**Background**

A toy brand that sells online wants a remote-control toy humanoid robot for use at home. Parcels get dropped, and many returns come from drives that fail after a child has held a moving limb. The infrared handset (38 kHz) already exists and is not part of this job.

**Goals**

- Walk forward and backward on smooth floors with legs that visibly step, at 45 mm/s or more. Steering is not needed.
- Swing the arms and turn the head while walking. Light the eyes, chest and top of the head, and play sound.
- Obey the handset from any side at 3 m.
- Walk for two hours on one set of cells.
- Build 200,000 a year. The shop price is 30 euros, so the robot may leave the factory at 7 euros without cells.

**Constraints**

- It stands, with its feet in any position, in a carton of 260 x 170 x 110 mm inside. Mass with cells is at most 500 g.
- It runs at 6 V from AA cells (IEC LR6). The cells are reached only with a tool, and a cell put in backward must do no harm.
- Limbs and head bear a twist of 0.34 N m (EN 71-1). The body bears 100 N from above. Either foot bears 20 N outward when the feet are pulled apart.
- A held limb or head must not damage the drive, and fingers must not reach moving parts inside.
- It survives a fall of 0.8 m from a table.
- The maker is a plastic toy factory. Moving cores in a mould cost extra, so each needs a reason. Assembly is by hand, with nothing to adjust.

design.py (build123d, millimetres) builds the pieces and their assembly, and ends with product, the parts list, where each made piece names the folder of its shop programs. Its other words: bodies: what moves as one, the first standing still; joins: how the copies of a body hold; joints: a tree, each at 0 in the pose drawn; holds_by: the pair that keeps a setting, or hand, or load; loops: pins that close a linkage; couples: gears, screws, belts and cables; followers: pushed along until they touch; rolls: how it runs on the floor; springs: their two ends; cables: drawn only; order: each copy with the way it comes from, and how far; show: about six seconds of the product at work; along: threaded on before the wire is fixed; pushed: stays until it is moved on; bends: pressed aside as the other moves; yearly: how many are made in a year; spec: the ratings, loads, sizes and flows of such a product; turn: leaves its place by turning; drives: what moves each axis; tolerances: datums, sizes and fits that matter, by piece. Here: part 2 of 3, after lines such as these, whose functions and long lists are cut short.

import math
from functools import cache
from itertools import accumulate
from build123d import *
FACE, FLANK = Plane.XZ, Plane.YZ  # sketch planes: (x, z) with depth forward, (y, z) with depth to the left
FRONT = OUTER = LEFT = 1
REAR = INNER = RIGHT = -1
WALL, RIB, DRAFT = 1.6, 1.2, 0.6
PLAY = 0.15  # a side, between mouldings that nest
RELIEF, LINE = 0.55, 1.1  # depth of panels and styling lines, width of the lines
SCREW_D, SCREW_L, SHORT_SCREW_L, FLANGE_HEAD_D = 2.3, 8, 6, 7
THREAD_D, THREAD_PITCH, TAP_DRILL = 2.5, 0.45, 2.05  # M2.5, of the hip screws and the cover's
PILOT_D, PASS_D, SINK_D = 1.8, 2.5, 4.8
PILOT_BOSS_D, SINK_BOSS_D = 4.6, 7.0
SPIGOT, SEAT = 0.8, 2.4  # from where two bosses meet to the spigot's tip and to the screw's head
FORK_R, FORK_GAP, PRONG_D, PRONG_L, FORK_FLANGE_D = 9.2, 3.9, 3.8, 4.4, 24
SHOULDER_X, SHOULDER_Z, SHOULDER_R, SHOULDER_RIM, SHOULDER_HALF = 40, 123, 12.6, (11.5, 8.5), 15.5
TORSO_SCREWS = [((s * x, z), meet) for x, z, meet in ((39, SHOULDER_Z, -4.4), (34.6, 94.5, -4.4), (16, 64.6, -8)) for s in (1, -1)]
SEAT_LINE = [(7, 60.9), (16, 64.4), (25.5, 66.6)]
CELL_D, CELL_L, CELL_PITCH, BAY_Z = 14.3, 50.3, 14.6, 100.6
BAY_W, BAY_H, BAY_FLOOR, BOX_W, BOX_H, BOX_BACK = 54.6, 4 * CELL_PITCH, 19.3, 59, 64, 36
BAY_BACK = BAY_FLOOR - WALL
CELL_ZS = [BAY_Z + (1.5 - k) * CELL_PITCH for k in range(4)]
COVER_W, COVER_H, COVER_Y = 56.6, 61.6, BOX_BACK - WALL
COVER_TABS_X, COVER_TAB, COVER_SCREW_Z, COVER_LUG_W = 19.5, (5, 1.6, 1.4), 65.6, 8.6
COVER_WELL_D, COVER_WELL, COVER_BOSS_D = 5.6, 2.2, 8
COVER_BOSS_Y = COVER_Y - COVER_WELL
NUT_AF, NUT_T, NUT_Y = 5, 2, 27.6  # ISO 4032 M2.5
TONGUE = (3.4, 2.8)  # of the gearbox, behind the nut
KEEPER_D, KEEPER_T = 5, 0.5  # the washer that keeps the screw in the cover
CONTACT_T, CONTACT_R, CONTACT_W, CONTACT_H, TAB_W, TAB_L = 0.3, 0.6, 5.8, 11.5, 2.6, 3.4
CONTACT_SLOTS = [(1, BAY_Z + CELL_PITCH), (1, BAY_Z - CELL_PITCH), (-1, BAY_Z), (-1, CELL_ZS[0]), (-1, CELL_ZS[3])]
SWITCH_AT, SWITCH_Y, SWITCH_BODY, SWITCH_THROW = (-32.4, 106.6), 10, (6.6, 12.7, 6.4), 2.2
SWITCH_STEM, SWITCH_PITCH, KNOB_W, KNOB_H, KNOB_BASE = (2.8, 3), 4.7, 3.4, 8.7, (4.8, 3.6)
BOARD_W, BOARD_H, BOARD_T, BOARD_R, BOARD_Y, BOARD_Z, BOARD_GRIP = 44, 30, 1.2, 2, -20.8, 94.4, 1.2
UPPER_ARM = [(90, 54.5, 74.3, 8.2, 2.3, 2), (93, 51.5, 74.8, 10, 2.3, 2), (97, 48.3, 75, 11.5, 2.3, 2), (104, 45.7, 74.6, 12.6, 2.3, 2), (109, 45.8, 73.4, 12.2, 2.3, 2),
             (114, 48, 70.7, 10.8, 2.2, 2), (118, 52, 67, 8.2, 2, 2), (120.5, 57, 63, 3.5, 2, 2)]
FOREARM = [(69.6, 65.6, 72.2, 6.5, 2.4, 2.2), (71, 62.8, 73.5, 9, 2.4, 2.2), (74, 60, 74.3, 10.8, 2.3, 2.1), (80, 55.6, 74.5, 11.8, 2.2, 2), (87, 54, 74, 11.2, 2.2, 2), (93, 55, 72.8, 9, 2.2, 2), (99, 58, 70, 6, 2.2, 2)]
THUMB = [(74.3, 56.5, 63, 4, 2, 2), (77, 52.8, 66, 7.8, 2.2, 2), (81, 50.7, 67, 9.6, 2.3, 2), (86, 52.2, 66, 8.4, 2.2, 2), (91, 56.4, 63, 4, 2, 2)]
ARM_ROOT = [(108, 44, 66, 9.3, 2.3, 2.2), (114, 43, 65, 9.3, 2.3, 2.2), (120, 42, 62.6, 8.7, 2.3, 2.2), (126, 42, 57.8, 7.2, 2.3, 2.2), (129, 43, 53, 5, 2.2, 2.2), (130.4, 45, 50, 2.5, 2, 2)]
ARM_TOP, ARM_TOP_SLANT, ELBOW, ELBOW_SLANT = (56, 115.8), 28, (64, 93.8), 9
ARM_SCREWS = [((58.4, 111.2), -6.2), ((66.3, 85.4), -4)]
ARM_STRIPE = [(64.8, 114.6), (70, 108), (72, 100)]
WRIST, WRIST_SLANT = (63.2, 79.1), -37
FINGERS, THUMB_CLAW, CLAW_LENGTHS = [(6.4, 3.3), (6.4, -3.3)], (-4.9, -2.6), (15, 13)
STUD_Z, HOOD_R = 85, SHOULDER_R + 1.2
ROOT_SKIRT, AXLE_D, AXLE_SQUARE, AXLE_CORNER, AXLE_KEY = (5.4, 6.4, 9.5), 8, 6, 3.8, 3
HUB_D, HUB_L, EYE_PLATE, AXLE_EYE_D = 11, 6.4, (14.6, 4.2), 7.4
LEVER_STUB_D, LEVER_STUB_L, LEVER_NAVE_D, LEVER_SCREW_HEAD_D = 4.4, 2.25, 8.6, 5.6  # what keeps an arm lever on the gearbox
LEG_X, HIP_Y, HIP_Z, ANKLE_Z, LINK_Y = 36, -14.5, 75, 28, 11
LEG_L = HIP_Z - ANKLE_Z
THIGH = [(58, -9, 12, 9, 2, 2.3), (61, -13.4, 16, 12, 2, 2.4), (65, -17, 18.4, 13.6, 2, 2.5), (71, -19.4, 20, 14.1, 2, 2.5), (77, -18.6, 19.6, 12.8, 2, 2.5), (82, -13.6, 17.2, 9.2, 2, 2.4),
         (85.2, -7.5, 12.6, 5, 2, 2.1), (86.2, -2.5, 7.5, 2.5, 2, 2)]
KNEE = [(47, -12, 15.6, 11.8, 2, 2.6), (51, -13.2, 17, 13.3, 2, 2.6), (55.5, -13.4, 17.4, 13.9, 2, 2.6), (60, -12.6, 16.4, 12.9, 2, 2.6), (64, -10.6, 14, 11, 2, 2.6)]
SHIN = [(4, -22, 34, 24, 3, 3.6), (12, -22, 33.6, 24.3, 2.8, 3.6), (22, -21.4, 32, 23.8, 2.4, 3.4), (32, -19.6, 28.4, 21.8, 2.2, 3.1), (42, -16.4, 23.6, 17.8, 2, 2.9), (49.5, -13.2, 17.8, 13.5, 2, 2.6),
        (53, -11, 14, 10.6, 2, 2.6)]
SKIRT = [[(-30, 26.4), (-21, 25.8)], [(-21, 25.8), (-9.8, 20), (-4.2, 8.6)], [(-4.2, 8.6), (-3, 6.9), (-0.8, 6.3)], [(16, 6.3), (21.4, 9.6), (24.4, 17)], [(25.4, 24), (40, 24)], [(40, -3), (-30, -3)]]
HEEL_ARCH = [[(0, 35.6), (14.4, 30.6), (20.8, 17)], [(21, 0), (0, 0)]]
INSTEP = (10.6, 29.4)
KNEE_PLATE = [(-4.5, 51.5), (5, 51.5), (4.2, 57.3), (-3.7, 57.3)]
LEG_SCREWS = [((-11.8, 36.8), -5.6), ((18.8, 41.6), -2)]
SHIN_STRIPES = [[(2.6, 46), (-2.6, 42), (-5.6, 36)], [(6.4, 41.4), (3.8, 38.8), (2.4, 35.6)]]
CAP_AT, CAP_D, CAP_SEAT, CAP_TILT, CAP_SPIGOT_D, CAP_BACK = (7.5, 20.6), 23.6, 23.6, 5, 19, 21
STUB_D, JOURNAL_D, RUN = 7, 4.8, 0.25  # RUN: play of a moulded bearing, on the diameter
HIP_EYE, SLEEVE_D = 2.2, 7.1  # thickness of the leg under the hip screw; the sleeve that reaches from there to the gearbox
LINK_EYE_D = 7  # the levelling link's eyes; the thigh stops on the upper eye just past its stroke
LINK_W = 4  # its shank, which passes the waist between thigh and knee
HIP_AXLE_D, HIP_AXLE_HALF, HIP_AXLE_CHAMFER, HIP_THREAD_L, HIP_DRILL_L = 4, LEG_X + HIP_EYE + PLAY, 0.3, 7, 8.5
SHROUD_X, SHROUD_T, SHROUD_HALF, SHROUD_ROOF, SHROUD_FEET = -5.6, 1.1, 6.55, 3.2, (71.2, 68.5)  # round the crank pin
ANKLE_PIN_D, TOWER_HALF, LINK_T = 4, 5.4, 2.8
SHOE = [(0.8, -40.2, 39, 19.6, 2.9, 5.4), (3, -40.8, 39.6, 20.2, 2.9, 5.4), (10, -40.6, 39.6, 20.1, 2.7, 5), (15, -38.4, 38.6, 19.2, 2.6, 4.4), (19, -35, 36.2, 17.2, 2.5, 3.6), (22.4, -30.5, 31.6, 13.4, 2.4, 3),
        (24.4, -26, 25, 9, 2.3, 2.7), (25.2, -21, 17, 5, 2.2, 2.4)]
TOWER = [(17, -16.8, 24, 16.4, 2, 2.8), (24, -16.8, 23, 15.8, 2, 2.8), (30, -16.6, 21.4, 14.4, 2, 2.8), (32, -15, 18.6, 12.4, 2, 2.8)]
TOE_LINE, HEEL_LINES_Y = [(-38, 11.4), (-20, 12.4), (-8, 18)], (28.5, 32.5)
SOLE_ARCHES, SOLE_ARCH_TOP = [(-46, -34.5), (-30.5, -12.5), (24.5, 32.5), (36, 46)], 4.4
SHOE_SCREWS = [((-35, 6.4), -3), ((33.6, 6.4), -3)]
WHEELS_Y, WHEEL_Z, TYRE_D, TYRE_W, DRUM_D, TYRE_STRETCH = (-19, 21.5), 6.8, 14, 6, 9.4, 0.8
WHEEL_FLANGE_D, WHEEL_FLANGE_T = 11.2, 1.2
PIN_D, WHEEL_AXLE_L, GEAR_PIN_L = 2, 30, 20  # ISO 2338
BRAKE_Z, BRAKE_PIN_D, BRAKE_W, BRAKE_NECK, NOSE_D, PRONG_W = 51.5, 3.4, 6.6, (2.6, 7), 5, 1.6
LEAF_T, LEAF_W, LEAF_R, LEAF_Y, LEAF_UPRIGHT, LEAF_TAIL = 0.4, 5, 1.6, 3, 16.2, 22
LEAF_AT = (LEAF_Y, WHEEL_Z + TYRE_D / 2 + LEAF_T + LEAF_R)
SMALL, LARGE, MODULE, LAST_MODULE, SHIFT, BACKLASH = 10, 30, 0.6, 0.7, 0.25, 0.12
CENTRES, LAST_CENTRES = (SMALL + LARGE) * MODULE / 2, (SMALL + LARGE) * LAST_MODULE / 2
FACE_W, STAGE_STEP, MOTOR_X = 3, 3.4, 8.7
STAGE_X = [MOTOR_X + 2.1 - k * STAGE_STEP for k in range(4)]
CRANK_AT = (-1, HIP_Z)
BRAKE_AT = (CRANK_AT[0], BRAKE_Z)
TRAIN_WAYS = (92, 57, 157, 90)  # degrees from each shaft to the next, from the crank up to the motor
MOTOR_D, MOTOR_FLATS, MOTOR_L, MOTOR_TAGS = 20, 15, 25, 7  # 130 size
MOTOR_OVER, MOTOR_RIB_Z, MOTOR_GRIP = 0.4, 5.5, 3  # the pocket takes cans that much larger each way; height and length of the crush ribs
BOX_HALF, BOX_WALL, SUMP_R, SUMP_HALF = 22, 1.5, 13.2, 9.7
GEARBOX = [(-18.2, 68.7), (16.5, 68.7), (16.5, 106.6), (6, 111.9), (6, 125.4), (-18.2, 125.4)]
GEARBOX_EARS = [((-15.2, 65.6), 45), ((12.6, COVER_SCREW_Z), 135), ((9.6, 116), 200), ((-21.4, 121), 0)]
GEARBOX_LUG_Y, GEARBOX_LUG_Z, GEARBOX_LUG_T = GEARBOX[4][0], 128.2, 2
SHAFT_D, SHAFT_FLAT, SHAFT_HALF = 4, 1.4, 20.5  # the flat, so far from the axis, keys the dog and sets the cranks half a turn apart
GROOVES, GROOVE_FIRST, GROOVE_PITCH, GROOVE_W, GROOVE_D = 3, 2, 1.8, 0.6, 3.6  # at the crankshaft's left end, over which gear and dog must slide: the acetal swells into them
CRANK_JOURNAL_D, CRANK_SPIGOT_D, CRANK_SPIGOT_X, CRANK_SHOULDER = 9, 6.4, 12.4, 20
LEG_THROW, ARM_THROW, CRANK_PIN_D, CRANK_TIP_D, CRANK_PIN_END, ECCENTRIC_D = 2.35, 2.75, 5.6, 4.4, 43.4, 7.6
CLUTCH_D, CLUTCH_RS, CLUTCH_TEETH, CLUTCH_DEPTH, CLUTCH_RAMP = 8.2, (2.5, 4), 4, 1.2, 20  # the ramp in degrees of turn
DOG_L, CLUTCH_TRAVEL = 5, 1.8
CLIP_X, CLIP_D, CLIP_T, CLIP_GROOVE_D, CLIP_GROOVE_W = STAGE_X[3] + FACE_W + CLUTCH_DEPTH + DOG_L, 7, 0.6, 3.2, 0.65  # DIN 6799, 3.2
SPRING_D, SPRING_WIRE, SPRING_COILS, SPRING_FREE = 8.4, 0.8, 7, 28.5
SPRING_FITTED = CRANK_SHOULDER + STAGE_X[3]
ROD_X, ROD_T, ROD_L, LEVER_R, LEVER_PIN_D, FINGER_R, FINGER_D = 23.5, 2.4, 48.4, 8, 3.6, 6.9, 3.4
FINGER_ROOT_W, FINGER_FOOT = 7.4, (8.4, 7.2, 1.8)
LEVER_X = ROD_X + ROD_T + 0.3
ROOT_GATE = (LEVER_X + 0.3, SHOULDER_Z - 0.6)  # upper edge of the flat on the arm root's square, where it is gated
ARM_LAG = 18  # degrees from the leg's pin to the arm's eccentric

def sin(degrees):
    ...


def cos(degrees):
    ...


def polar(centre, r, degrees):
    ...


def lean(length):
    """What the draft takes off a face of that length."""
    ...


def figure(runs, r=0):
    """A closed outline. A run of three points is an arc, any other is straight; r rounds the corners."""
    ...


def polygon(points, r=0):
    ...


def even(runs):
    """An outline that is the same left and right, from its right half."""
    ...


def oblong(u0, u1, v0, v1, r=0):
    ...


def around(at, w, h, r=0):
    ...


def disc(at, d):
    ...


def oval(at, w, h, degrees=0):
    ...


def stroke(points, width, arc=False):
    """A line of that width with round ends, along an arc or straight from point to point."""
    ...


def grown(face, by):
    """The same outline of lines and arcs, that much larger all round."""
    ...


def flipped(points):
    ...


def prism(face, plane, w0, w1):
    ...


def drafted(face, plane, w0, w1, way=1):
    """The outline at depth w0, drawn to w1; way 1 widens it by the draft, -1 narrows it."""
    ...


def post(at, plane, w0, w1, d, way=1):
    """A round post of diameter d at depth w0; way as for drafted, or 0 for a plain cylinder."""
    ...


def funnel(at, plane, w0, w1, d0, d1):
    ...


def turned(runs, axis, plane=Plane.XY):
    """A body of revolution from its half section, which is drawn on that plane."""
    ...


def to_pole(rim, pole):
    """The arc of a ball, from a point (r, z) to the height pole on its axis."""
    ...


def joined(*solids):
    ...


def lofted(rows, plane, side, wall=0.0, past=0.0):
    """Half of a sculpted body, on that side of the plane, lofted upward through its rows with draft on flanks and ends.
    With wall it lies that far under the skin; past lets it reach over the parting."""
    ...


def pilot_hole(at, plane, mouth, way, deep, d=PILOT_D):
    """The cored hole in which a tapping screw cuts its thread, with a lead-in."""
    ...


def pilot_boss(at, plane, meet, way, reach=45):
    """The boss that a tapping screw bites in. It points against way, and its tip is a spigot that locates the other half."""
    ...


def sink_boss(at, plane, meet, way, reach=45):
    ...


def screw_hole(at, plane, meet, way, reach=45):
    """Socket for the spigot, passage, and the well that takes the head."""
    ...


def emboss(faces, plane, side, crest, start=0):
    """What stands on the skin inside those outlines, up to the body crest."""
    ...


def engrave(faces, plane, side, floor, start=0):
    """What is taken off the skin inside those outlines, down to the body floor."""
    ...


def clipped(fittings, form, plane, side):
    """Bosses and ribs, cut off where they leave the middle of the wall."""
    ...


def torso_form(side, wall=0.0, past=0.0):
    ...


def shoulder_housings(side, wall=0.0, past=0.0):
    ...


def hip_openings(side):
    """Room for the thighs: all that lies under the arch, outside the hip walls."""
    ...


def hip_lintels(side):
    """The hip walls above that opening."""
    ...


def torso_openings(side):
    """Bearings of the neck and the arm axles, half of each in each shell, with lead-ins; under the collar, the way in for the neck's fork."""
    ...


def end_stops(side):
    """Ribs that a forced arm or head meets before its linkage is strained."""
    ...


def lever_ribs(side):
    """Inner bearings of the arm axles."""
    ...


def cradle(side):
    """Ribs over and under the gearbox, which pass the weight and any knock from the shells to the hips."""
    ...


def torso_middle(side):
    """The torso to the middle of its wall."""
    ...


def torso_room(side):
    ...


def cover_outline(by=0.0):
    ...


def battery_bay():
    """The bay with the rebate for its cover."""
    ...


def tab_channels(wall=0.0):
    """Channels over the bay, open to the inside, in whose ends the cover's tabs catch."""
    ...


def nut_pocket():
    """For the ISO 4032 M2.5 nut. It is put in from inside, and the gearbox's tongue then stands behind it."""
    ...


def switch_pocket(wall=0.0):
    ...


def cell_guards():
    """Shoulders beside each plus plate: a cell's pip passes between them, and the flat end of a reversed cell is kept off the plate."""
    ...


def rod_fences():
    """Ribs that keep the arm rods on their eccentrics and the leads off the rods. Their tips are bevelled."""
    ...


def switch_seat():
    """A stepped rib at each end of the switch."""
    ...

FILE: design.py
def make_torso_rear():
    lug_r = COVER_LUG_W / 2 + 1.3
    with BuildPart() as torso:
        add([torso_form(REAR), *shoulder_housings(REAR)])
        add(engrave([stroke(SEAT_LINE, LINE, True), stroke(flipped(SEAT_LINE), LINE, True)], FACE, REAR, torso_form(REAR, 0.4), 5), mode=Mode.SUBTRACT)
        add(drafted(around((0, BAY_Z), BOX_W, BOX_H, 3), FACE, -BOX_BACK, -10))
        add(drafted(stroke([(0, COVER_SCREW_Z), (0, COVER_SCREW_Z + 2), (0, COVER_SCREW_Z + 4)], 2 * lug_r), FACE, -BOX_BACK + 0.2, -12))
        add(tab_channels(RIB))
        room = torso_room(REAR) - drafted(around((0, BAY_Z), BAY_W + 2 * WALL, BAY_H + 2 * WALL, 2), FACE, -BAY_BACK, -40) - switch_pocket(1.5)
        add([room, battery_bay(), switch_pocket(), *tab_channels(), nut_pocket(), *hip_openings(REAR)], mode=Mode.SUBTRACT)
        # Bosses, bearings and the ribs that part the cells and hold the switch
        inside = torso_middle(REAR) - prism(around((0, BAY_Z), BAY_W + WALL, BAY_H + WALL), FACE, -BAY_BACK - 0.8, -40) - switch_pocket(0.7)
        add(clipped([*(sink_boss(at, FACE, meet, REAR) for at, meet in TORSO_SCREWS), *lever_ribs(REAR), *cradle(REAR), *end_stops(REAR), *switch_seat()], inside, FACE, REAR))
        add([*clipped(hip_lintels(REAR), inside, FACE, REAR), *rod_fences(), *cell_guards()])
        add(pilot_boss((0, GEARBOX_LUG_Z), FACE, -GEARBOX_LUG_Y - GEARBOX_LUG_T - SPIGOT, REAR, BAY_BACK + 0.5))
        add([drafted(around((s * (BOX_HALF + 0.15 + RIB / 2), 93.5), RIB, 7), FACE, -BAY_BACK + 4, -BAY_BACK - 0.5) for s in (1, -1)])
        add([drafted(around((s * 14, 75), RIB, 7), FACE, -GEARBOX[1][0] - 0.15, -BAY_BACK - 0.5) for s in (1, -1)])
        add([drafted(around((0, z - CELL_PITCH / 2), 36, RIB), FACE, -BAY_FLOOR - 2.8, -BAY_FLOOR + 0.5) for z in CELL_ZS[:3]])
        add([screw_hole(at, FACE, meet, REAR) for at, meet in TORSO_SCREWS], mode=Mode.SUBTRACT)
        add([prism(oblong(s * (BAY_W / 2 - 1), s * BAY_W / 2, z - TAB_W / 2 - 0.1, z + TAB_W / 2 + 0.1), FACE, -BAY_BACK + 1, -BAY_FLOOR - 0.01) for s, z in CONTACT_SLOTS], mode=Mode.SUBTRACT)
        add(prism(around(SWITCH_AT, KNOB_W + 0.4, KNOB_W + SWITCH_THROW + 0.6), FACE, -SWITCH_Y + 0.01, -SWITCH_Y - 2), mode=Mode.SUBTRACT)
        bores = ((NUT_Y, 2.8), (COVER_BOSS_Y - KEEPER_T, KEEPER_D + 0.3), (COVER_BOSS_Y, COVER_BOSS_D + 0.4))
        add([post((0, COVER_SCREW_Z), FACE, -y, -BOX_BACK, d, 0) for y, d in bores], mode=Mode.SUBTRACT)
        add(torso_openings(REAR), mode=Mode.SUBTRACT)
    return torso.part


def make_switch_knob():
    """On the switch's stem. Its base stays behind the wall."""
    (stem, deep), (wide, thick) = SWITCH_STEM, KNOB_BASE
    with BuildPart() as knob:
        with BuildSketch():
            RectangleRounded(wide, wide, 0.5)
        extrude(amount=thick, taper=DRAFT)
        with BuildSketch():
            RectangleRounded(KNOB_W + 0.1, KNOB_W + 0.1, 0.4)
        extrude(amount=KNOB_H, taper=DRAFT)
        with BuildSketch():
            Rectangle(stem - 0.06, stem - 0.06)
        extrude(amount=deep - PLAY, mode=Mode.SUBTRACT)
    return knob.part


def make_battery_cover():
    top = BAY_Z + COVER_H / 2
    with BuildPart() as cover:
        add(prism(cover_outline(), FACE, -COVER_Y, -BOX_BACK))
        add([prism(around((s * COVER_TABS_X, top + COVER_TAB[1] / 2 - 1.3), COVER_TAB[0], COVER_TAB[1] + 2.6), FACE, -COVER_Y + COVER_TAB[2], -COVER_Y) for s in (1, -1)])
        with BuildSketch(FACE.offset(-BOX_BACK)):  # raised panel
            add(even([[(0, 78), (21, 78)], [(27, 83), (27, 107.5)], [(21, 112.5), (0, 112.5)]]))
        extrude(amount=-0.9, taper=40)
        with BuildSketch(FACE.offset(-BOX_BACK - 0.9)):  # two grip grooves
            with Locations((0, 90.3), (0, 101.4)):
                SlotOverall(42, 5.6)
        extrude(amount=0.8, taper=50, mode=Mode.SUBTRACT)
        with BuildSketch(FACE.offset(-BOX_BACK)):  # lobes and leaves under the top edge
            for s in (1, -1):
                add([oval((s * 18.4, 122.4), 17, 10.4, s * 6), oval((s * 5.4, 120), 9.6, 4.2, s * 55)])
            add(stroke([(-26, 129.8), (0, 128.6), (26, 129.8)], 1, True))
        extrude(amount=-0.5)
        add(post((0, COVER_SCREW_Z), FACE, -COVER_Y, -COVER_BOSS_Y, COVER_BOSS_D, -1))  # under the screw's well
        add([post((0, COVER_SCREW_Z), FACE, -y, -BOX_BACK - 1, d) for y, d in ((COVER_BOSS_Y, 2.8), (BOX_BACK - COVER_WELL, COVER_WELL_D))], mode=Mode.SUBTRACT)
    return cover.part


# ---------------------------------------------------------------- arms (the left one; the right one mirrors it)

def slanted(at, degrees):
    """The plane through a point (x, z) that rises outward by that angle: its x runs outward, its y backward, its z up."""
    return Plane((at[0], 0, at[1]), (cos(degrees), 0, sin(degrees)), (-sin(degrees), 0, cos(degrees)))


def beyond(at, degrees, way, side, back=0.0):
    """All above (1) or below (-1) a slanted line, drafted for the half on that side."""
    start = polar(at, -way * back, degrees + 90)
    ends = [polar(start, s * 30, degrees) for s in (1, -1)]
    return drafted(polygon([*ends, *(polar(p, way * 25, degrees + 90) for p in ends[::-1])]), FACE, -side, side * 20)


@cache
def arm_form(side, wall=0.0, past=0.0):
    upper = lofted(UPPER_ARM, FACE, side, wall, past) - beyond(ARM_TOP, ARM_TOP_SLANT, 1, side, wall) - beyond(ELBOW, ELBOW_SLANT, -1, side, wall)
    thumb = lofted([(z, x0, x1, depth if side == FRONT else depth * 0.7, *n) for z, x0, x1, depth, *n in THUMB], FACE, side, wall, past)
    return joined(upper, lofted(FOREARM, FACE, side, wall, past), thumb)


def claw(at, play=0.0):
    """One claw, hanging from the wrist plate."""
    r, long = (3.4 + play, CLAW_LENGTHS[0]) if at in FINGERS else (3.1 + play, CLAW_LENGTHS[1])
    tip = (0.9 + play, 0.6 - long)
    return turned([[(0, 0), (r, 0)], [(r, 0), (r - 0.75, -long * 0.55), tip], to_pole(tip, -long - play)], Axis.Z, Plane.XZ).translate((*at, 0))


def arm_openings(side):
    """Where the root and the claws pass: notches that are open toward the seam."""
    notches = []
    for at in (FINGERS[0] if side == REAR else FINGERS[1], THUMB_CLAW)[: 1 if side == REAR else 2]:
        section = (claw(at, 0.1) & Plane.XZ.offset(-at[1]) * around((at[0], 0), 20, 50)).face()
        notches += [claw(at, 0.1), Solid.extrude(section, (0, side * 0.5 - at[1], 0))]
    notches += [claw(THUMB_CLAW, 0.1)] if side == REAR else []
    skirt = prism(oval((0, 0), 2 * ROOT_SKIRT[0] + 0.2, 2 * ROOT_SKIRT[1] + 0.2), slanted(ARM_TOP, ARM_TOP_SLANT), 1, -ROOT_SKIRT[2])
    return [skirt, slanted(WRIST, WRIST_SLANT) * joined(*notches)]


@cache
def arm_shell(side):
    with BuildPart() as arm:
        add(arm_form(side))
        stud = prism(polygon([(0, STUD_Z - 3.6), (-side * 5.4, STUD_Z - 2), (-side * 5.4, STUD_Z + 2), (0, STUD_Z + 3.6)]), FLANK, 72, 80)
        add(stud & lofted(FOREARM, FACE, side, -0.6))
        add(arm_form(side, WALL, 0.5), mode=Mode.SUBTRACT)
        add(arm_openings(side), mode=Mode.SUBTRACT)
        back = polar(WRIST, WALL + 0.05 + RIB / 2, WRIST_SLANT + 90)
        stop = drafted(stroke([polar(back, s, WRIST_SLANT) for s in (5, 7, 9)], RIB), FACE, 0, side * 15)  # behind the claws
        add(clipped([stop, *((pilot_boss if side == FRONT else sink_boss)(at, FACE, meet, side) for at, meet in ARM_SCREWS)], arm_form(side, WALL / 2), FACE, side))
        if side == FRONT:
            add(engrave([stroke(ARM_STRIPE, 2.4, True)], FACE, FRONT, lofted(UPPER_ARM, FACE, FRONT, 0.5), 1), mode=Mode.SUBTRACT)
        else:
            add([screw_hole(at, FACE, meet, REAR) for at, meet in ARM_SCREWS], mode=Mode.SUBTRACT)
    return arm.part


def make_left_arm_front():
    return arm_shell(FRONT)


def make_left_arm_rear():
    return arm_shell(REAR)


def make_right_arm_front():
    return mirror(arm_shell(FRONT), FLANK)


def make_right_arm_rear():
    return mirror(arm_shell(REAR), FLANK)


def make_left_claws():
    with BuildPart() as claws:
        with BuildSketch():
            add([disc(at, 6.8) for at in FINGERS] + [disc(THUMB_CLAW, 6.2)])
            add(polygon([(THUMB_CLAW[0], THUMB_CLAW[1] + 2), (THUMB_CLAW[0], THUMB_CLAW[1] - 2), (FINGERS[1][0], -4.6), (FINGERS[0][0], 3)]))
        extrude(amount=WALL)
        add([claw(at) for at in (*FINGERS, THUMB_CLAW)])
        add([funnel(at, Plane.XY, WALL, -8, 3.6, 1.8) for at in (*FINGERS, THUMB_CLAW)], mode=Mode.SUBTRACT)  # cored out
    return claws.part


def make_right_claws():
    return mirror(make_left_claws(), Plane.XZ)


def root_hollow():
    """The core that leaves by the skirt."""
    a, b, long = ROOT_SKIRT
    plane = slanted(ARM_TOP, ARM_TOP_SLANT)
    core = Solid.make_loft([plane.offset(w) * oval((0, 0), 2 * a - cut, 2 * b - cut).outer_wire() for w, cut in ((-long - 25, 1.9), (6, 2.9))], ruled=True)
    return core - post((SHOULDER_X, SHOULDER_Z), FACE, -20, 20, 2 * (HOOD_R + WALL), 0)


def keyed_square(at, way=1, less=0.0):
    """The end of an arm's axle: a square on its corner. One corner is cut back further, so that the arm goes into its lever one way only."""
    square = polygon([polar(at, (AXLE_SQUARE - less) / 2 / cos(45), 90 * k) for k in range(4)])
    return (square & oblong(at[0] - AXLE_CORNER, at[0] + AXLE_CORNER, at[1] - way * AXLE_CORNER, at[1] + way * AXLE_KEY)).face()


def make_arm_root():
    """The black shoulder piece. Its skirt is pinned in the arm; its axle has an eye round the shoulder screw's boss, in a plate that the housing holds against a pull."""
    (a, b, long), (at, meet) = ROOT_SKIRT, ARM_SCREWS[0]
    eye, square = (TORSO_SCREWS[0][0][0], SHOULDER_Z), keyed_square((0, SHOULDER_Z))
    lip = polar(ARM_TOP, -a - 0.3, ARM_TOP_SLANT)
    feather = polygon([polar(lip, 2, ARM_TOP_SLANT + 90), polar(lip, -2, ARM_TOP_SLANT + 90), (40, 105), (40, 116)])  # the hood's edge is cut back where it would run out thin
    with BuildPart() as root:
        for side in (FRONT, REAR):
            hood = lofted(ARM_ROOT, FACE, side) - beyond(ARM_TOP, ARM_TOP_SLANT, -1, side, 0.05) - post((SHOULDER_X, SHOULDER_Z), FACE, -side, side * 20, 2 * HOOD_R)
            add(hood.solids().sort_by(Axis.X)[-1] - drafted(feather, FACE, -side, side * 20))
        add(prism(oval((0, 0), 2 * a, 2 * b), slanted(ARM_TOP, ARM_TOP_SLANT), 0.6, -long))
        # Axle, eye and the square for the lever
        add(post((0, SHOULDER_Z), FLANK, 47, 54.6, AXLE_D, 0))
        collar = LEVER_X + HUB_L + 0.05
        plate = disc((SHOULDER_X, SHOULDER_Z), 2 * (SHOULDER_R - WALL) - 1.4) & oblong(collar + 0.3, 55, SHOULDER_Z - EYE_PLATE[0] / 2, SHOULDER_Z + EYE_PLATE[0] / 2)
        add([drafted(plate.face(), FACE, 0, side * EYE_PLATE[1] / 2, -1) for side in (FRONT, REAR)])
        add([post((0, SHOULDER_Z), FLANK, collar - 1, collar + 3, HUB_D - 0.4, 0) & drafted(around((collar + 1.1, SHOULDER_Z), 2.2, HUB_D + 1), FACE, 0, side * HUB_D, -1) for side in (FRONT, REAR)])
        add(prism(square, FLANK, LEVER_X + 0.3, collar + 1))
        add([post(eye, FACE, -5, 5, AXLE_EYE_D, 0), prism(oblong(-3, 0, -5, 5), slanted(ROOT_GATE, ARM_TOP_SLANT), -5, 2)], mode=Mode.SUBTRACT)
        add([drafted(around((49.6, SHOULDER_Z), 7.4, 2.8, 0.6), FACE, side * 0.8, side * 6) for side in (FRONT, REAR)], mode=Mode.SUBTRACT)
        add([root_hollow(), post(at, FACE, -8, 8, PILOT_BOSS_D + 0.4, 0), *(post(at, FACE, side * (meet + 0.1), -side * 9, SINK_BOSS_D + 0.4) for side in (FRONT, REAR))], mode=Mode.SUBTRACT)
    return root.part


# ---------------------------------------------------------------- legs and shoes (the left ones; the right ones mirror them)

@cache
def leg_form(side, wall=0.0, past=0.0):
    return joined(*(lofted(rows, FLANK, side, wall, past) for rows in (SHIN, KNEE, THIGH)))


def skirt_cut(side):
    return drafted(figure(SKIRT), FLANK, -side, side * 30)


def leg_openings(side):
    """The notch over the instep and the arch over the heel."""
    wide, high = INSTEP
    notch = polygon([(-side, 15), (side * (wide + 0.6), 15), (side * wide, high - 0.15), (-side, high)])
    return [prism(notch, FACE, 17, 30), prism(even(HEEL_ARCH), FACE, -8, -45)]


def thigh_top():
    """The inner half ends under the hip sleeve and the rear stub."""
    return drafted(polygon([(-30, HIP_Z - 4.2), (-9, HIP_Z - 4.2), (-3, 66.6), (30, 66.6), (30, 95), (-30, 95)]), FLANK, 1, -20)


def thigh_dimple(wall=0.0):
    """The hollow in which the inner half clears the belly, or with wall the pad behind it."""
    return Solid.extrude(FACE.offset(-30) * grown(polygon([(-5.2, 90), (-5.6, 56), (-17, 49.6), (-17, 90)]), wall), (0, -60, 9))


def shroud():
    """A hood over the crank pin, open below for the brake lever, which shuts the gap between torso and thigh. Behind the lever it is the pin's slot."""
    hip, (front_foot, rear_foot), rails = (HIP_Y, HIP_Z), SHROUD_FEET, LINK_T + 0.4

    def outline(by, low, high, foot=None):
        front, r = CRANK_AT[0] - SHROUD_HALF - by, CRANK_AT[0] - HIP_Y + SHROUD_HALF + by
        rear = [(HIP_Y + math.sqrt(r ** 2 - (z - HIP_Z) ** 2), z) for z in (low, HIP_Z, high)]
        return figure([rear, [(front, high)], *([[p] for p in ((front, foot), (CRANK_AT[0], foot), (CRANK_AT[0], low))] if foot else [[(front, low)]])])

    top, slot = HIP_Z + SHROUD_ROOF, CRANK_TIP_D / 2 + 0.05
    hood = drafted(outline(SHROUD_T, rear_foot, top + SHROUD_T, front_foot), FLANK, SHROUD_X, 20)
    web = drafted(oblong(HIP_Y + HIP_AXLE_D / 2 + 0.6, CRANK_AT[0] - SHROUD_HALF - 0.5, HIP_Z - 1.3, HIP_Z + 1.3), FLANK, SHROUD_X, 1)
    ways = [drafted(outline(0, rear_foot - 1, top), FLANK, rails, SHROUD_X - 1), drafted(outline(-0.2, HIP_Z - slot, HIP_Z + slot), FLANK, rails, 20, -1),
            drafted(oblong(CRANK_AT[0] - 2, CRANK_AT[0] + SHROUD_HALF - 1.4, rear_foot - 1, front_foot + 0.1), FLANK, rails, 20, -1)]
    return (hood + web).cut(*ways)

def hip_scoop(wall=0.0):
    """The hollow for the hip screw, open to the front, or with wall the pad behind it."""
    return drafted(stroke([(HIP_Y - k, HIP_Z) for k in (0, 4, 8)], FLANGE_HEAD_D + 2 + 2 * wall), FLANK, 0 if wall else HIP_EYE, 20)


def cap_place(side):
    return Plane((side * CAP_SEAT, *CAP_AT), (0, side, 0), (side, 0, 0)).location


def cap_room():
    return funnel((0, 0), Plane.XY, 0, 8, CAP_D + 0.3, CAP_D + 2.3).rotate(Axis.X, -CAP_TILT)


@cache
def leg_shell(side):
    ankle = (HIP_Y, ANKLE_Z)
    with BuildPart() as leg:
        add(leg_form(side))
        guard = figure([[(0, INSTEP[1] - 3), (side * (INSTEP[0] + 0.9), INSTEP[1] - 3)], [(side * 9.6, 38), (side * 6.4, 42.6), (0, 44.4)]])
        plate = polygon([(0, 37.4), (side * 10.4, 37.5), (side * 9.6, 45.8), (0, 46)])
        add(emboss([guard], FACE, FRONT, lofted(SHIN, FLANK, side, -0.5), 5) + emboss([plate], FACE, REAR, lofted(SHIN, FLANK, side, -0.7), 5))
        pad = polygon([(0, 51.2), (side * 6, 51.4), (side * 7.4, 54), (side * 6, 57.6), (0, 57.8)])
        add(emboss([pad], FACE, FRONT, lofted(KNEE, FLANK, side, -0.4), 5) + emboss([polygon(KNEE_PLATE)], FLANK, side, lofted(KNEE, FLANK, side, -RELIEF), 5))
        room = leg_form(side, WALL, 0.5)
        add([room if side == OUTER else room - thigh_dimple(WALL), skirt_cut(side), *leg_openings(side)], mode=Mode.SUBTRACT)
        # Seat of the ankle cap
        add(post(CAP_AT, FLANK, side * CAP_BACK, side * 28, CAP_D - 0.8, 0))
        add([cap_place(side) * cap_room(), post(CAP_AT, FLANK, side * 17, side * 30, CAP_SPIGOT_D, 0)], mode=Mode.SUBTRACT)
        # Ankle pin, bosses, the brake lever's pin and its cap
        pin = post(ankle, FLANK, side * 0.3, side * (TOWER_HALF + 1), ANKLE_PIN_D - 0.2) + post(ankle, FLANK, side * (TOWER_HALF + 0.2), side * 30, ANKLE_PIN_D + 1)
        fittings = [pin - post(ankle, FLANK, 0, side * 14, 1.8, -1), *((pilot_boss if side == OUTER else sink_boss)(at, FLANK, meet, side) for at, meet in LEG_SCREWS)]
        if side == OUTER:
            fittings += [shroud(), hip_scoop(WALL), drafted(around((LINK_Y - 1, 55), 6, RIB), FLANK, LINK_T + 0.6, 20)]
            fittings += [post(BRAKE_AT, FLANK, -1.2, 20, BRAKE_PIN_D - 0.1), drafted(around(BRAKE_AT, RIB, 8), FLANK, LINK_T + 0.3, 20)]
        else:
            fittings += [post(BRAKE_AT, FLANK, -0.1, -20, BRAKE_PIN_D + 2.4) - post(BRAKE_AT, FLANK, 0, -11, BRAKE_PIN_D + 0.05, -1)]
        add(clipped(fittings, leg_form(side, WALL / 2), FLANK, side))
        if side == OUTER:
            hip, end = (HIP_Y, HIP_Z), BOX_HALF + 0.3 - LEG_X
            add([post(hip, FLANK, 0, HIP_EYE, FLANGE_HEAD_D + 2.6, 0), post(hip, FLANK, end, 0.5, SLEEVE_D)])
            fit = HIP_AXLE_D + 0.1
            add([hip_scoop(), post(hip, FLANK, 0, 3, fit, 0), post(hip, FLANK, 0, end, fit), funnel(hip, FLANK, end, end + 0.5, fit + 1, fit)], mode=Mode.SUBTRACT)
            add(engrave([stroke(line, 2.2, True) for line in SHIN_STRIPES], FLANK, OUTER, lofted(SHIN, FLANK, OUTER, 0.5), 8), mode=Mode.SUBTRACT)
        else:
            add([thigh_top(), thigh_dimple(), *(screw_hole(at, FLANK, meet, INNER) for at, meet in LEG_SCREWS)], mode=Mode.SUBTRACT)
    return leg.part


def make_left_leg_outer():
    return leg_shell(OUTER)


def make_left_leg_inner():
    return leg_shell(INNER)


def make_right_leg_outer():
    return mirror(leg_shell(OUTER), FLANK)


def make_right_leg_inner():
    return mirror(leg_shell(INNER), FLANK)


def make_ankle_cap():
    """A domed disc with a swirl. It leans with the shin; its spigot is cemented in square."""
    r, back = CAP_D / 2, CAP_BACK + 0.1 - CAP_SEAT
    face = turned([[(0, 0), (r, 0)], [(r - 0.15, 1), (r - 0.6, 1.7), (r - 1.4, 1.7)], [(r - 1.4, 1.7), (r - 2.1, 2.3), (r - 3, 2.1)], to_pole((r - 3, 2.1), 3.6)], Axis.Z, Plane.XZ)
    floor = turned([[(0, -1), (r - 2.8, -1)], to_pole((r - 2.8, 1.5), 3.1)], Axis.Z, Plane.XZ)
    swirl = prism(stroke([(-3.4, -6.4), (0.6, 0.4), (6.6, -1.6)], 1.6), Plane.XY, 0.5, 5) - floor.rotate(Axis.X, -CAP_TILT)
    with BuildPart() as cap:
        add(face.rotate(Axis.X, -CAP_TILT))
        add(swirl, mode=Mode.SUBTRACT)
        add([post((0, 0), Plane.XY, back + 0.3, 0.9, CAP_SPIGOT_D - 0.1, 0), funnel((0, 0), Plane.XY, back, back + 0.3, CAP_SPIGOT_D - 0.6, CAP_SPIGOT_D - 0.1)])
        inner = CAP_SPIGOT_D / 2 - 1.4
        add(turned([[(0, back), (inner, back)], to_pole((inner - 0.1, 0.2), 1.8)], Axis.Z, Plane.XZ), mode=Mode.SUBTRACT)
    return cap.part


@cache
def shoe_form(side, wall=0.0, past=0.0):
    return joined(lofted(SHOE, FLANK, side, wall, past), lofted(TOWER, FLANK, side, wall, past))


def shoe_openings(side):
    """Windows for the wheels, and one for the brake lever and the levelling link, open toward the seam."""
    wheels = [drafted(around((y, 1), TYRE_D + 1, 6), FLANK, -side, side * (TYRE_W / 2 + WHEEL_FLANGE_T + 0.6), -1) for y in WHEELS_Y]
    top = TOWER[-1][0]
    return [*wheels, drafted(oblong(CRANK_AT[0] - 6.2, LINK_Y + 5 if side == OUTER else LEAF_Y + 3.5, top - 3, top + 3), FLANK, -side, side * (LINK_T + 0.5), -1)]


def leaf_seat(side):
    """The brake leaf rocks on a peg of the outer half, inside a keeper of the inner half, between a rib of each."""
    y, z = LEAF_AT
    rib = drafted(oblong(y - RIB / 2, y + RIB / 2, 1, z + 0.5), FLANK, side * (LEAF_W / 2 + 0.2), side * 25)
    if side == OUTER:
        return [rib, post(LEAF_AT, FLANK, -LEAF_W / 2 - 0.1, 25, 2 * LEAF_R - 0.15)]
    inner, outer = ([polar(LEAF_AT, LEAF_R + LEAF_T + gap, a) for a in (180, 225, 270)] for gap in (PLAY, PLAY + RIB))
    return [rib, drafted(figure([inner, outer[::-1]]), FLANK, LEAF_W / 2, -25)]


@cache
def shoe_shell(side):
    ankle, knuckle, hub = (HIP_Y, ANKLE_Z), (LINK_Y, ANKLE_Z), TYRE_W / 2 + WHEEL_FLANGE_T + 0.3
    with BuildPart() as shoe:
        add(shoe_form(side))
        arches = [polygon([(y0 - 0.6, 0), (y1 + 0.6, 0), (y1 - 1.2, SOLE_ARCH_TOP), (y0 + 1.2, SOLE_ARCH_TOP)]) for y0, y1 in SOLE_ARCHES]
        floor = lofted([(z, y0 + 0.5, y1 - 0.5, half - 0.5, *n) for z, y0, y1, half, *n in [(0.2, *SHOE[0][1:]), *SHOE[1:]]], FLANK, side, 0, 0.4)
        add(engrave(arches, FLANK, side, floor), mode=Mode.SUBTRACT)
        add([shoe_form(side, WALL, 0.5), *shoe_openings(side)], mode=Mode.SUBTRACT)
        lines = [stroke(TOE_LINE, LINE, True), *(stroke([(y, z) for z in (16, 21, 26)], LINE) for y in HEEL_LINES_Y)]
        add(engrave(lines, FLANK, side, lofted(SHOE, FLANK, side, 0.4), 0), mode=Mode.SUBTRACT)
        # Ankle bearing, pin of the link and blind seats of the axles
        add(post(ankle, FLANK, 0, side * TOWER_HALF, ANKLE_PIN_D + 3, -1))
        fittings = [(pilot_boss if side == OUTER else sink_boss)(at, FLANK, meet, side) for at, meet in SHOE_SCREWS]
        fittings += [post(ankle, FLANK, side * (TOWER_HALF - 0.5), side * 20, ANKLE_PIN_D + 3.8)]
        fittings += [drafted(around((y, z - 3), 5, 2.6), FLANK, meet, -25) for (y, z), meet in SHOE_SCREWS if side == INNER]
        fittings += [post(knuckle, FLANK, LINK_T + 0.3 if side == OUTER else -0.1, side * 25, JOURNAL_D + 2.2)]
        for axle in ((y, WHEEL_Z) for y in WHEELS_Y):
            seat = post(axle, FLANK, side * (WHEEL_AXLE_L / 2 + 0.3), 0, PIN_D + 0.04) + funnel(axle, FLANK, side * hub, side * (hub + 0.5), PIN_D + 1, PIN_D)
            fittings += [post(axle, FLANK, side * hub, side * 25, PIN_D + 2.6) - seat]
        fittings += leaf_seat(side)
        add(clipped(fittings, shoe_form(side, WALL / 2), FLANK, side))
        add(post(ankle, FLANK, 0, side * 20, ANKLE_PIN_D + 0.05) + post(ankle, FLANK, side * TOWER_HALF, side * 20, ANKLE_PIN_D + 1.6), mode=Mode.SUBTRACT)
        if side == OUTER:
            add(post(knuckle, FLANK, LINK_T + 0.5, -2, JOURNAL_D, -1))
            add(post(knuckle, FLANK, -2, 11, 2.5, -1), mode=Mode.SUBTRACT)
        else:
            add([post(knuckle, FLANK, 0, -10.5, JOURNAL_D + 0.1, -1), *(screw_hole(at, FLANK, meet, INNER) for at, meet in SHOE_SCREWS)], mode=Mode.SUBTRACT)
    return shoe.part


def make_left_shoe_outer():
    return shoe_shell(OUTER)


def make_left_shoe_inner():
    return shoe_shell(INNER)


def make_right_shoe_outer():
    return mirror(shoe_shell(OUTER), FLANK)


def make_right_shoe_inner():
    return mirror(shoe_shell(INNER), FLANK)


# ---------------------------------------------------------------- links, brakes and wheels

def link(length, ends, shank, thick):
    """A flat link from the origin along x; ends holds bore and outside diameter of each eye."""
    with BuildPart() as bar:
        with BuildSketch():
            with Locations((length / 2, 0)):
                Rectangle(length, shank)
            for x, (bore, outside) in zip((0, length), ends):
                with Locations((x, 0)):
                    Circle(outside / 2)
                    Circle(bore / 2, mode=Mode.SUBTRACT)
        extrude(amount=thick)
        eyes = bar.edges().filter_by(GeomType.CIRCLE).filter_by(lambda e: e.is_closed)
        chamfer(eyes, 0.3)
    return bar.part


def make_level_link():
    """With the leg shell it makes the parallelogram that keeps the shoe flat."""
    return link(LEG_L, [(JOURNAL_D + RUN, LINK_EYE_D)] * 2, LINK_W, LINK_T)


def make_arm_rod():
    return link(ROD_L, [(ECCENTRIC_D + RUN, ECCENTRIC_D + 3), (LEVER_PIN_D + RUN, LEVER_PIN_D + 3.2)], 4, ROD_T)


def arm_lever(side):
    """From its inner face outward along z. Its nave rides loosely on a stub of the gearbox, under a screw, until the shells take the hub.
    The left one has a finger that reaches inward to the neck's fork."""
    pin, top, (wide, high, thick) = (-LEVER_R, 0), (0, FINGER_R), FINGER_FOOT
    foot, fork = around((0, FINGER_R + FINGER_D / 2 + 0.1 - high / 2), wide, high, 3), FORK_R + 2.8 - LEVER_X
    nave, floor = BOX_HALF + 0.2 - LEVER_X, BOX_HALF + LEVER_STUB_L - RUN - LEVER_X
    with BuildPart() as lever:
        with BuildSketch():
            Circle(HUB_D / 2 + 0.6)
            add(stroke([(0, 0), (-LEVER_R / 2, 0), pin], LEVER_PIN_D + 2.4))
            if side == LEFT:
                add(foot)
        extrude(amount=2)
        add([post((0, 0), Plane.XY, 2, HUB_L, HUB_D, -1), post((0, 0), Plane.XY, 0, nave, LEVER_NAVE_D, -1)])
        add([post(pin, Plane.XY, 0, -ROD_T - 0.2, LEVER_PIN_D, 0), funnel(pin, Plane.XY, -ROD_T - 0.2, -ROD_T - 0.5, LEVER_PIN_D, LEVER_PIN_D - 0.6)])
        if side == LEFT:
            add(drafted(foot, Plane.XY, 0, -thick, -1))
            add(Solid.make_loft([Pos(0, 0, z) * oval(top, w, h).outer_wire() for z, w, h in ((-thick, FINGER_ROOT_W, FINGER_D - 0.1), (fork, FINGER_D, FINGER_D - 0.3))], ruled=True))
            add(Solid.make_loft([Pos(0, 0, z) * oval(top, FINGER_D - less, FINGER_D - 0.3 - less).outer_wire() for z, less in ((fork, 0), (fork - 5, 0.1))], ruled=True))
        add(prism(keyed_square((0, 0), side, 0.08), Plane.XY, 0.25, HUB_L), mode=Mode.SUBTRACT)
        add([post((0, 0), Plane.XY, floor, 1, LEVER_SCREW_HEAD_D + 0.25, 0), post((0, 0), Plane.XY, nave, floor, LEVER_STUB_D + 0.4, 0)], mode=Mode.SUBTRACT)
    return lever.part


def make_left_arm_lever():
    return arm_lever(LEFT)


def make_right_arm_lever():
    return arm_lever(RIGHT)


def make_brake_lever():
    """From its pin along x to the fork that rides on the crank pin. At the other end a nose, as wide as the leaf, stands out along z."""
    fork, nose, (neck, neck_l) = HIP_Z - BRAKE_Z, (ANKLE_Z - BRAKE_Z, 0), BRAKE_NECK
    gap, tip = CRANK_TIP_D + 0.1, fork + 1.8
    half = [(nose[0], neck / 2), (nose[0] + neck_l, neck / 2), (-2, BRAKE_W / 2), (2, BRAKE_W / 2), (fork - 8, gap / 2), (fork - 3, gap / 2 + PRONG_W), (tip - 1, gap / 2 + PRONG_W), (tip, gap / 2 + PRONG_W / 2)]
    with BuildPart() as lever:
        with BuildSketch():
            add(polygon(half + [(x, -y) for x, y in half[::-1]]))
            add(stroke([(fork + k, 0) for k in (-0.3, 2, 4)], gap), mode=Mode.SUBTRACT)
        extrude(amount=LINK_T)
        add(post(nose, Plane.XY, 0, LINK_T + 0.1 + LEAF_W / 2, NOSE_D, -1))
        add([bore(LINK_T, BRAKE_PIN_D + 0.2), post(nose, Plane.XY, 0, LINK_T + 1, 2, -1)], mode=Mode.SUBTRACT)
    return lever.part


def brake_leaf(side):
    """A right angle of spring strip about its peg: the lever pushes the upright back, and the tail bears on the tyre.
    Left and right are the same part, each drawn as it sits."""
    pressed, r = leaf_angle(side), LEAF_R + LEAF_T / 2
    upright = LEAF_UPRIGHT - r * math.radians(pressed)
    with BuildPart() as leaf:
        with BuildSketch():
            add(strip(polar(polar((0, 0), r, 180 - pressed), upright, 90 - pressed), -90 - pressed, [upright, 90 + pressed, LEAF_TAIL], LEAF_T, LEAF_R))
        extrude(amount=LEAF_W / 2, both=True)
    return leaf.part


def make_left_brake_leaf():
    return brake_leaf(LEFT)


def make_right_brake_leaf():
    return brake_leaf(RIGHT)


def make_wheel():
    """A drum for the tyre, with a flange against which it is pressed."""
    end = TYRE_W / 2 + WHEEL_FLANGE_T
    with BuildPart() as wheel:
        with BuildSketch(Plane.XY.offset(TYRE_W / 2)):
            Circle(WHEEL_FLANGE_D / 2)
        extrude(amount=WHEEL_FLANGE_T)
        add(post((0, 0), Plane.XY, TYRE_W / 2, -TYRE_W / 2, DRUM_D, -1))
        add(post((0, 0), Plane.XY, -TYRE_W / 2, end - WALL, DRUM_D - 2.6, -1), mode=Mode.SUBTRACT)
        add(post((0, 0), Plane.XY, -end, end - 1, PIN_D + 2.2))
        add(bore(2 * end, PIN_D + 0.1, -end, waist=0), mode=Mode.SUBTRACT)
    return wheel.part


def make_tyre():
    with BuildPart() as tyre:
        with BuildSketch(Plane.XZ):
            add(oblong((DRUM_D - TYRE_STRETCH) / 2, TYRE_D / 2, -TYRE_W / 2, TYRE_W / 2 - 0.05, 0.5))
        revolve(axis=Axis.Z)
    return tyre.part


# ---------------------------------------------------------------- gearbox

SHAFTS = list(accumulate(zip(TRAIN_WAYS, (LAST_CENTRES, CENTRES, CENTRES, CENTRES)), lambda at, step: polar(at, step[1], step[0]), initial=CRANK_AT))
MOTOR_AT, GEARS_AT = SHAFTS[4], SHAFTS[3:0:-1]


def toothed(teeth, module):
    """Involute teeth of 20 degrees, the first on the x axis; the pinion is shifted out and the wheel in."""
    shift, pitch = SHIFT if teeth == SMALL else -SHIFT, teeth * module / 2
    base, root, tip = pitch * cos(20), pitch + (shift - 1.25) * module, pitch + (shift + 1) * module
    involute = lambda r: math.tan(math.acos(base / r)) - math.acos(base / r)
    half = lambda r: math.degrees((math.pi * module / 2 + 2 * shift * module * math.tan(math.radians(20)) - BACKLASH / 2) / (2 * pitch) + involute(pitch) - involute(max(r, base)))
    radii, runs = (max(base, root), (max(base, root) + tip) / 2, tip), []
    for a in (360 * k / teeth for k in range(teeth)):
        runs += [[polar((0, 0), root, a - half(root))], [polar((0, 0), r, a - half(r)) for r in radii], [polar((0, 0), r, a + half(r)) for r in radii[::-1]], [polar((0, 0), root, a + half(root))]]
    return figure(runs)


def bore(length, d, start=0.0, waist=None):
    """A bore along z with a lead-in at each end. A long one is drafted both ways from its waist."""
    end = start + length
    r0, r1 = (d / 2 + (0 if waist is None else lean(z - waist)) for z in (start, end))
    points = [(0, start), (r0 + 0.25, start), (r0, start + 0.25), *([] if waist is None else [(d / 2, waist)]), (r1, end - 0.25), (r1 + 0.25, end), (0, end)]
    return turned([[p] for p in points], Axis.Z, Plane.XZ)


def hexagon(af):
    return polygon([polar((0, 0), af / 2 / cos(30), 60 * k) for k in range(6)])


def make_motor_pinion():
    with BuildPart() as pinion:
        extrude(toothed(SMALL, MODULE), amount=FACE_W + 0.8)
        add(bore(FACE_W + 0.8, PIN_D - 0.06), mode=Mode.SUBTRACT)
    return pinion.part


def cluster(module):
    """A wheel with the next stage's pinion under it."""
    with BuildPart() as gear:
        extrude(toothed(LARGE, MODULE), amount=FACE_W)
        extrude(toothed(SMALL, module), amount=-STAGE_STEP - 0.2)
        add(post((0, 0), Plane.XY, FACE_W, FACE_W - 1, LARGE * MODULE - 4.6, -1) - post((0, 0), Plane.XY, FACE_W, 0, PIN_D + 3), mode=Mode.SUBTRACT)
        add(bore(FACE_W + STAGE_STEP + 0.2, PIN_D + 0.15, -STAGE_STEP - 0.2), mode=Mode.SUBTRACT)
    return gear.part


def make_cluster_gear():
    return cluster(MODULE)


def make_last_cluster_gear():
    return cluster(LAST_MODULE)


def clutch_teeth(z, way, start):
    """Face teeth with flanks of 45 degrees, acetal on nylon, under 12 N. They ride out of each other at 0.058 N m greased and 0.085 dry;
    the motor stalls at 0.13 on fresh cells and at 0.097 on cells of 1.2 V."""
    step, (inner, outer) = 360 / CLUTCH_TEETH, CLUTCH_RS
    sector = lambda a, half: polygon([polar((0, 0), r, a + s * half) for r, s in ((inner, -1), (outer, -1), (outer, 0), (outer, 1), (inner, 1), (inner, 0))]).outer_wire()
    return [Solid.make_loft([Pos(0, 0, z) * sector(a, step / 4 + CLUTCH_RAMP / 2), Pos(0, 0, z + way * (CLUTCH_DEPTH - 0.05)) * sector(a, step / 4 - CLUTCH_RAMP / 2)], ruled=True)
            for a in (start + step * k for k in range(CLUTCH_TEETH))]


def make_output_gear():
    """Free on the crankshaft: the spring presses it on the dog, and under overload it slides back on its round bore."""
    long = STAGE_X[3] + FACE_W + CRANK_SPIGOT_X - CLUTCH_TRAVEL
    with BuildPart() as gear:
        extrude(toothed(LARGE, LAST_MODULE), amount=FACE_W)
        add(post((0, 0), Plane.XY, long, FACE_W, CRANK_SPIGOT_D))
        add(clutch_teeth(0, -1, 0))
        add(bore(long, SHAFT_D + 0.1, waist=FACE_W), mode=Mode.SUBTRACT)
    return gear.part


def shaft_section(more=0.0, way=1):
    """The crankshaft's section, that much larger across, with its flat toward way along x."""
    r = (SHAFT_D + more) / 2
    return (disc((0, 0), 2 * r) & oblong(-way * SHAFT_D, way * (SHAFT_FLAT + more / 2), -SHAFT_D, SHAFT_D)).face()


def make_clutch_dog():
    """Keyed to the crankshaft by the flat, and backed by the clip."""
    with BuildPart() as dog:
        add(post((0, 0), Plane.XY, DOG_L, 0, CLUTCH_D))
        add(clutch_teeth(DOG_L, 1, 180 / CLUTCH_TEETH))
        add([prism(shaft_section(0.08), Plane.XY, 0, DOG_L), funnel((0, 0), Plane.XY, DOG_L, DOG_L - 1, SHAFT_D + 0.6, 2 * SHAFT_FLAT - 0.2)], mode=Mode.SUBTRACT)
    return dog.part


def coil(d, wire, length):
    with BuildPart() as spring:
        with BuildSketch():
            Circle(d / 2)
            Circle(d / 2 - wire, mode=Mode.SUBTRACT)
        extrude(amount=length)
    return spring.part


def make_clutch_spring():
    return coil(SPRING_D, SPRING_WIRE, SPRING_FITTED)


def make_crankshaft():
    """Grooved at its left end. The knurl at its right end is drawn plain."""
    with BuildPart() as shaft:
        extrude(shaft_section(), amount=SHAFT_HALF, both=True)
        with BuildSketch(*(Plane.XY.offset(SHAFT_HALF - GROOVE_FIRST - k * GROOVE_PITCH) for k in range(GROOVES))):
            Circle(SHAFT_D)
            Circle(GROOVE_D / 2, mode=Mode.SUBTRACT)
        extrude(amount=GROOVE_W / 2, both=True, mode=Mode.SUBTRACT)
        with BuildSketch(Plane.XY.offset(CLIP_X + CLIP_T)):
            Circle(SHAFT_D)
            Circle(CLIP_GROOVE_D / 2, mode=Mode.SUBTRACT)
        extrude(amount=-CLIP_GROOVE_W, mode=Mode.SUBTRACT)
    return shaft.part


def make_hip_axle():
    """One steel rod through the gearbox carries both legs. Each end is tapped for a hip screw."""
    r, end, thread, drill = HIP_AXLE_D / 2, HIP_AXLE_HALF, THREAD_D / 2, TAP_DRILL / 2
    half = [(r, end - HIP_AXLE_CHAMFER), (r - HIP_AXLE_CHAMFER, end), (thread, end), (thread, end - HIP_THREAD_L), (drill, end - HIP_THREAD_L), (drill, end - HIP_DRILL_L), (0, end - HIP_DRILL_L - 0.6)]
    return round_part(half[::-1] + [(r, -z) for r, z in half])


def crank(side):
    """Along z from the gearbox's middle: spigot, journal, flange, the eccentric of the arm rod, the stepped pin of the brake lever and the leg."""
    pin, eccentric, step = (LEG_THROW, 0), polar((0, 0), ARM_THROW, -side * ARM_LAG), LEG_X - 0.2
    with BuildPart() as part:
        add(post((0, 0), Plane.XY, CRANK_SHOULDER, CRANK_SPIGOT_X, CRANK_SPIGOT_D + 0.2, -1))
        add([funnel((0, 0), Plane.XY, CRANK_SHOULDER, CRANK_SHOULDER + 0.3, CRANK_JOURNAL_D - 0.6, CRANK_JOURNAL_D), post((0, 0), Plane.XY, CRANK_SHOULDER + 0.3, BOX_HALF + 0.2, CRANK_JOURNAL_D, 0)])
        add(post((0, 0), Plane.XY, BOX_HALF + 0.2, ROD_X - 0.1, 2 * ARM_THROW + ECCENTRIC_D + 0.6, 0))
        add(post(eccentric, Plane.XY, ROD_X - 0.1, LEVER_X, ECCENTRIC_D, 0))
        add([post(pin, Plane.XY, LEVER_X, step, CRANK_PIN_D, -1), post(pin, Plane.XY, step, CRANK_PIN_END - 0.6, CRANK_TIP_D, -1)])
        add(funnel(pin, Plane.XY, CRANK_PIN_END - 0.6, CRANK_PIN_END, CRANK_TIP_D - 0.2, CRANK_TIP_D - 1.2))
        add([prism(shaft_section(-0.08, side), Plane.XY, CRANK_SPIGOT_X, SHAFT_HALF), funnel((0, 0), Plane.XY, CRANK_SPIGOT_X, CRANK_SPIGOT_X + 1.6, SHAFT_D + 0.4, 2 * SHAFT_FLAT - 0.2)], mode=Mode.SUBTRACT)
        add(post(pin, Plane.XY, BOX_HALF + 1, CRANK_PIN_END, 1.8), mode=Mode.SUBTRACT)
    return part.part


def make_left_crank():
    return crank(LEFT)


def make_right_crank():
    return crank(RIGHT)


def gearbox_form(side, wall=0.0, past=0.0):
    body = drafted(grown(polygon(GEARBOX, 2), -wall), FLANK, side * (BOX_HALF - wall), -side * past)
    return body + funnel(CRANK_AT, FLANK, side * (SUMP_HALF - wall), -side * past, 2 * (SUMP_R - wall), 2 * (SUMP_R - wall) + 0.04 * (SUMP_HALF - wall + past))


def board_block(side):
    """The envelope of a board holder, from the seam outward."""
    z, half = BOARD_Z, BOARD_H / 2 + 0.1 + RIB
    return drafted(oblong(BOARD_Y - BOARD_T - 0.05 - RIB, GEARBOX[0][0] + 0.6, z - half, z + half), FLANK, side * (BOARD_W / 2 + 0.1 + RIB), 0)


def board_holder(side):
    """A groove for one end of the board. The core forms it, so the wall behind the board is drafted that way."""
    lip, face = BOARD_W / 2 - BOARD_GRIP, GEARBOX[0][0] - lean(BOX_HALF) - 0.05
    relief = prism(polygon([(-side, face), (side * lip, face - lean(lip + 1)), (side * lip, -30), (-side, -30)]), Plane.XY, 70, 120)
    groove = prism(around((BOARD_Y - BOARD_T / 2, BOARD_Z), BOARD_T + 0.1, BOARD_H + 0.2), FLANK, 0, side * (BOARD_W / 2 + 0.1))
    return board_block(side) - relief - groove


def motor_seat(side):
    """Four pointed ribs with lead-ins centre each end of the can and crush under a large one. Stops bear on its face, and ribs under the roof keep it from turning."""
    y, z = MOTOR_AT
    face = MOTOR_X + 0.05 if side == LEFT else MOTOR_X - MOTOR_L - MOTOR_OVER
    point, grip, wall = math.sqrt((MOTOR_D / 2 - 0.02) ** 2 - MOTOR_RIB_Z ** 2), face - side * MOTOR_GRIP, side * (BOX_HALF - 1)
    ribs = []
    for s in (1, -1):
        for up in (1, -1):
            rib = lambda back: polygon([(y + s * (point + u), z + up * (MOTOR_RIB_Z + v)) for u, v in ((back, 0), (back, 0.3), (back + 0.6, 0.7), (6, 0.7), (6, -0.5), (back + 0.9, -0.5))])
            ribs += [drafted(rib(0), FLANK, grip, wall), Solid.make_loft([FLANK.offset(x) * rib(back).outer_wire() for x, back in ((grip, 0), (grip - side * 2, 0.8))], ruled=True)]
        ribs += [drafted(oblong(y + s * 6.2, y + s * (point + 1.5), z + MOTOR_RIB_Z - 0.4, z + MOTOR_RIB_Z + 0.6), FLANK, face, wall)]
        ribs += [drafted(around((y + s * 3, z + (MOTOR_FLATS + MOTOR_OVER) / 2 + 0.7), RIB, RIB), FLANK, grip, wall)]
    return (joined(*ribs) & gearbox_form(side, BOX_WALL / 2)).solids()


def gearbox_half(side):
    """What both halves have: walls, the crank's bearing, the seats of hip axle, motor and board, a stub for the levelling link and one for the arm lever,
    a pad behind the arm rod, and half of the lug and of the tongue."""
    hip, rear, lever, end = (HIP_Y, HIP_Z), (LINK_Y, HIP_Z), (0, SHOULDER_Z), LEG_X - 0.1
    ear, seat = GEARBOX_EARS[1][0], BOX_HALF - 7.5
    with BuildPart() as half:
        add([gearbox_form(side), board_holder(side)])
        add(post(rear, FLANK, side * end, side * BOX_HALF, STUB_D))
        add([post(rear, FLANK, side * end, side * (LEG_X + 4.5), JOURNAL_D, -1), funnel(rear, FLANK, side * (LEG_X + 4.5), side * (LEG_X + 5), JOURNAL_D - 0.2, JOURNAL_D - 1)])
        add(post(lever, FLANK, side * BOX_HALF, side * (BOX_HALF + LEVER_STUB_L), LEVER_STUB_D, 0))
        add(prism(around((-6.5, 107.6), 10, 1.4), FLANK, side * BOX_HALF, side * (ROD_X - 0.2)))
        add(drafted(oblong(GEARBOX_LUG_Y - 0.05, GEARBOX_LUG_Y + GEARBOX_LUG_T - 0.05, 121.4, GEARBOX_LUG_Z + 3.3), FLANK, side * 4.6, 0))
        add(prism(oblong(ear[0] + 2, NUT_Y - 0.3, ear[1] - TONGUE[1] / 2, ear[1] + TONGUE[1] / 2), FLANK, 0, side * TONGUE[0] / 2))
        add(gearbox_form(side, BOX_WALL, 0.5), mode=Mode.SUBTRACT)
        add([drafted(oblong(y - RIB / 2, y + RIB / 2, GEARBOX[0][1] + 1, HIP_Z + 8), FLANK, side * (seat + 0.3), side * (BOX_HALF - 1)) for y in (HIP_Y + 3, LINK_Y - 3)])
        add([post(hip, FLANK, side * seat, side * (BOX_HALF - 1), HIP_AXLE_D + 2.8), post(lever, FLANK, side * (BOX_HALF - 4.5), side * (BOX_HALF - 1), LEVER_STUB_D), *motor_seat(side)])
        add([post(rear, FLANK, side * (BOX_HALF - 2), side * (end - 1.5), STUB_D - 2.8, -1), post(rear, FLANK, side * end, side * 42, PILOT_D)], mode=Mode.SUBTRACT)
        add([post(hip, FLANK, side * seat, side * BOX_HALF, HIP_AXLE_D + side * 0.05, 0), pilot_hole(lever, FLANK, side * (BOX_HALF + LEVER_STUB_L), -side, 6.8)], mode=Mode.SUBTRACT)
        add([post(CRANK_AT, FLANK, side * (BOX_HALF - 2), side * BOX_HALF, CRANK_JOURNAL_D + RUN, 0), post((0, GEARBOX_LUG_Z), FACE, -4, -9, PASS_D, 0)], mode=Mode.SUBTRACT)
    return half.part
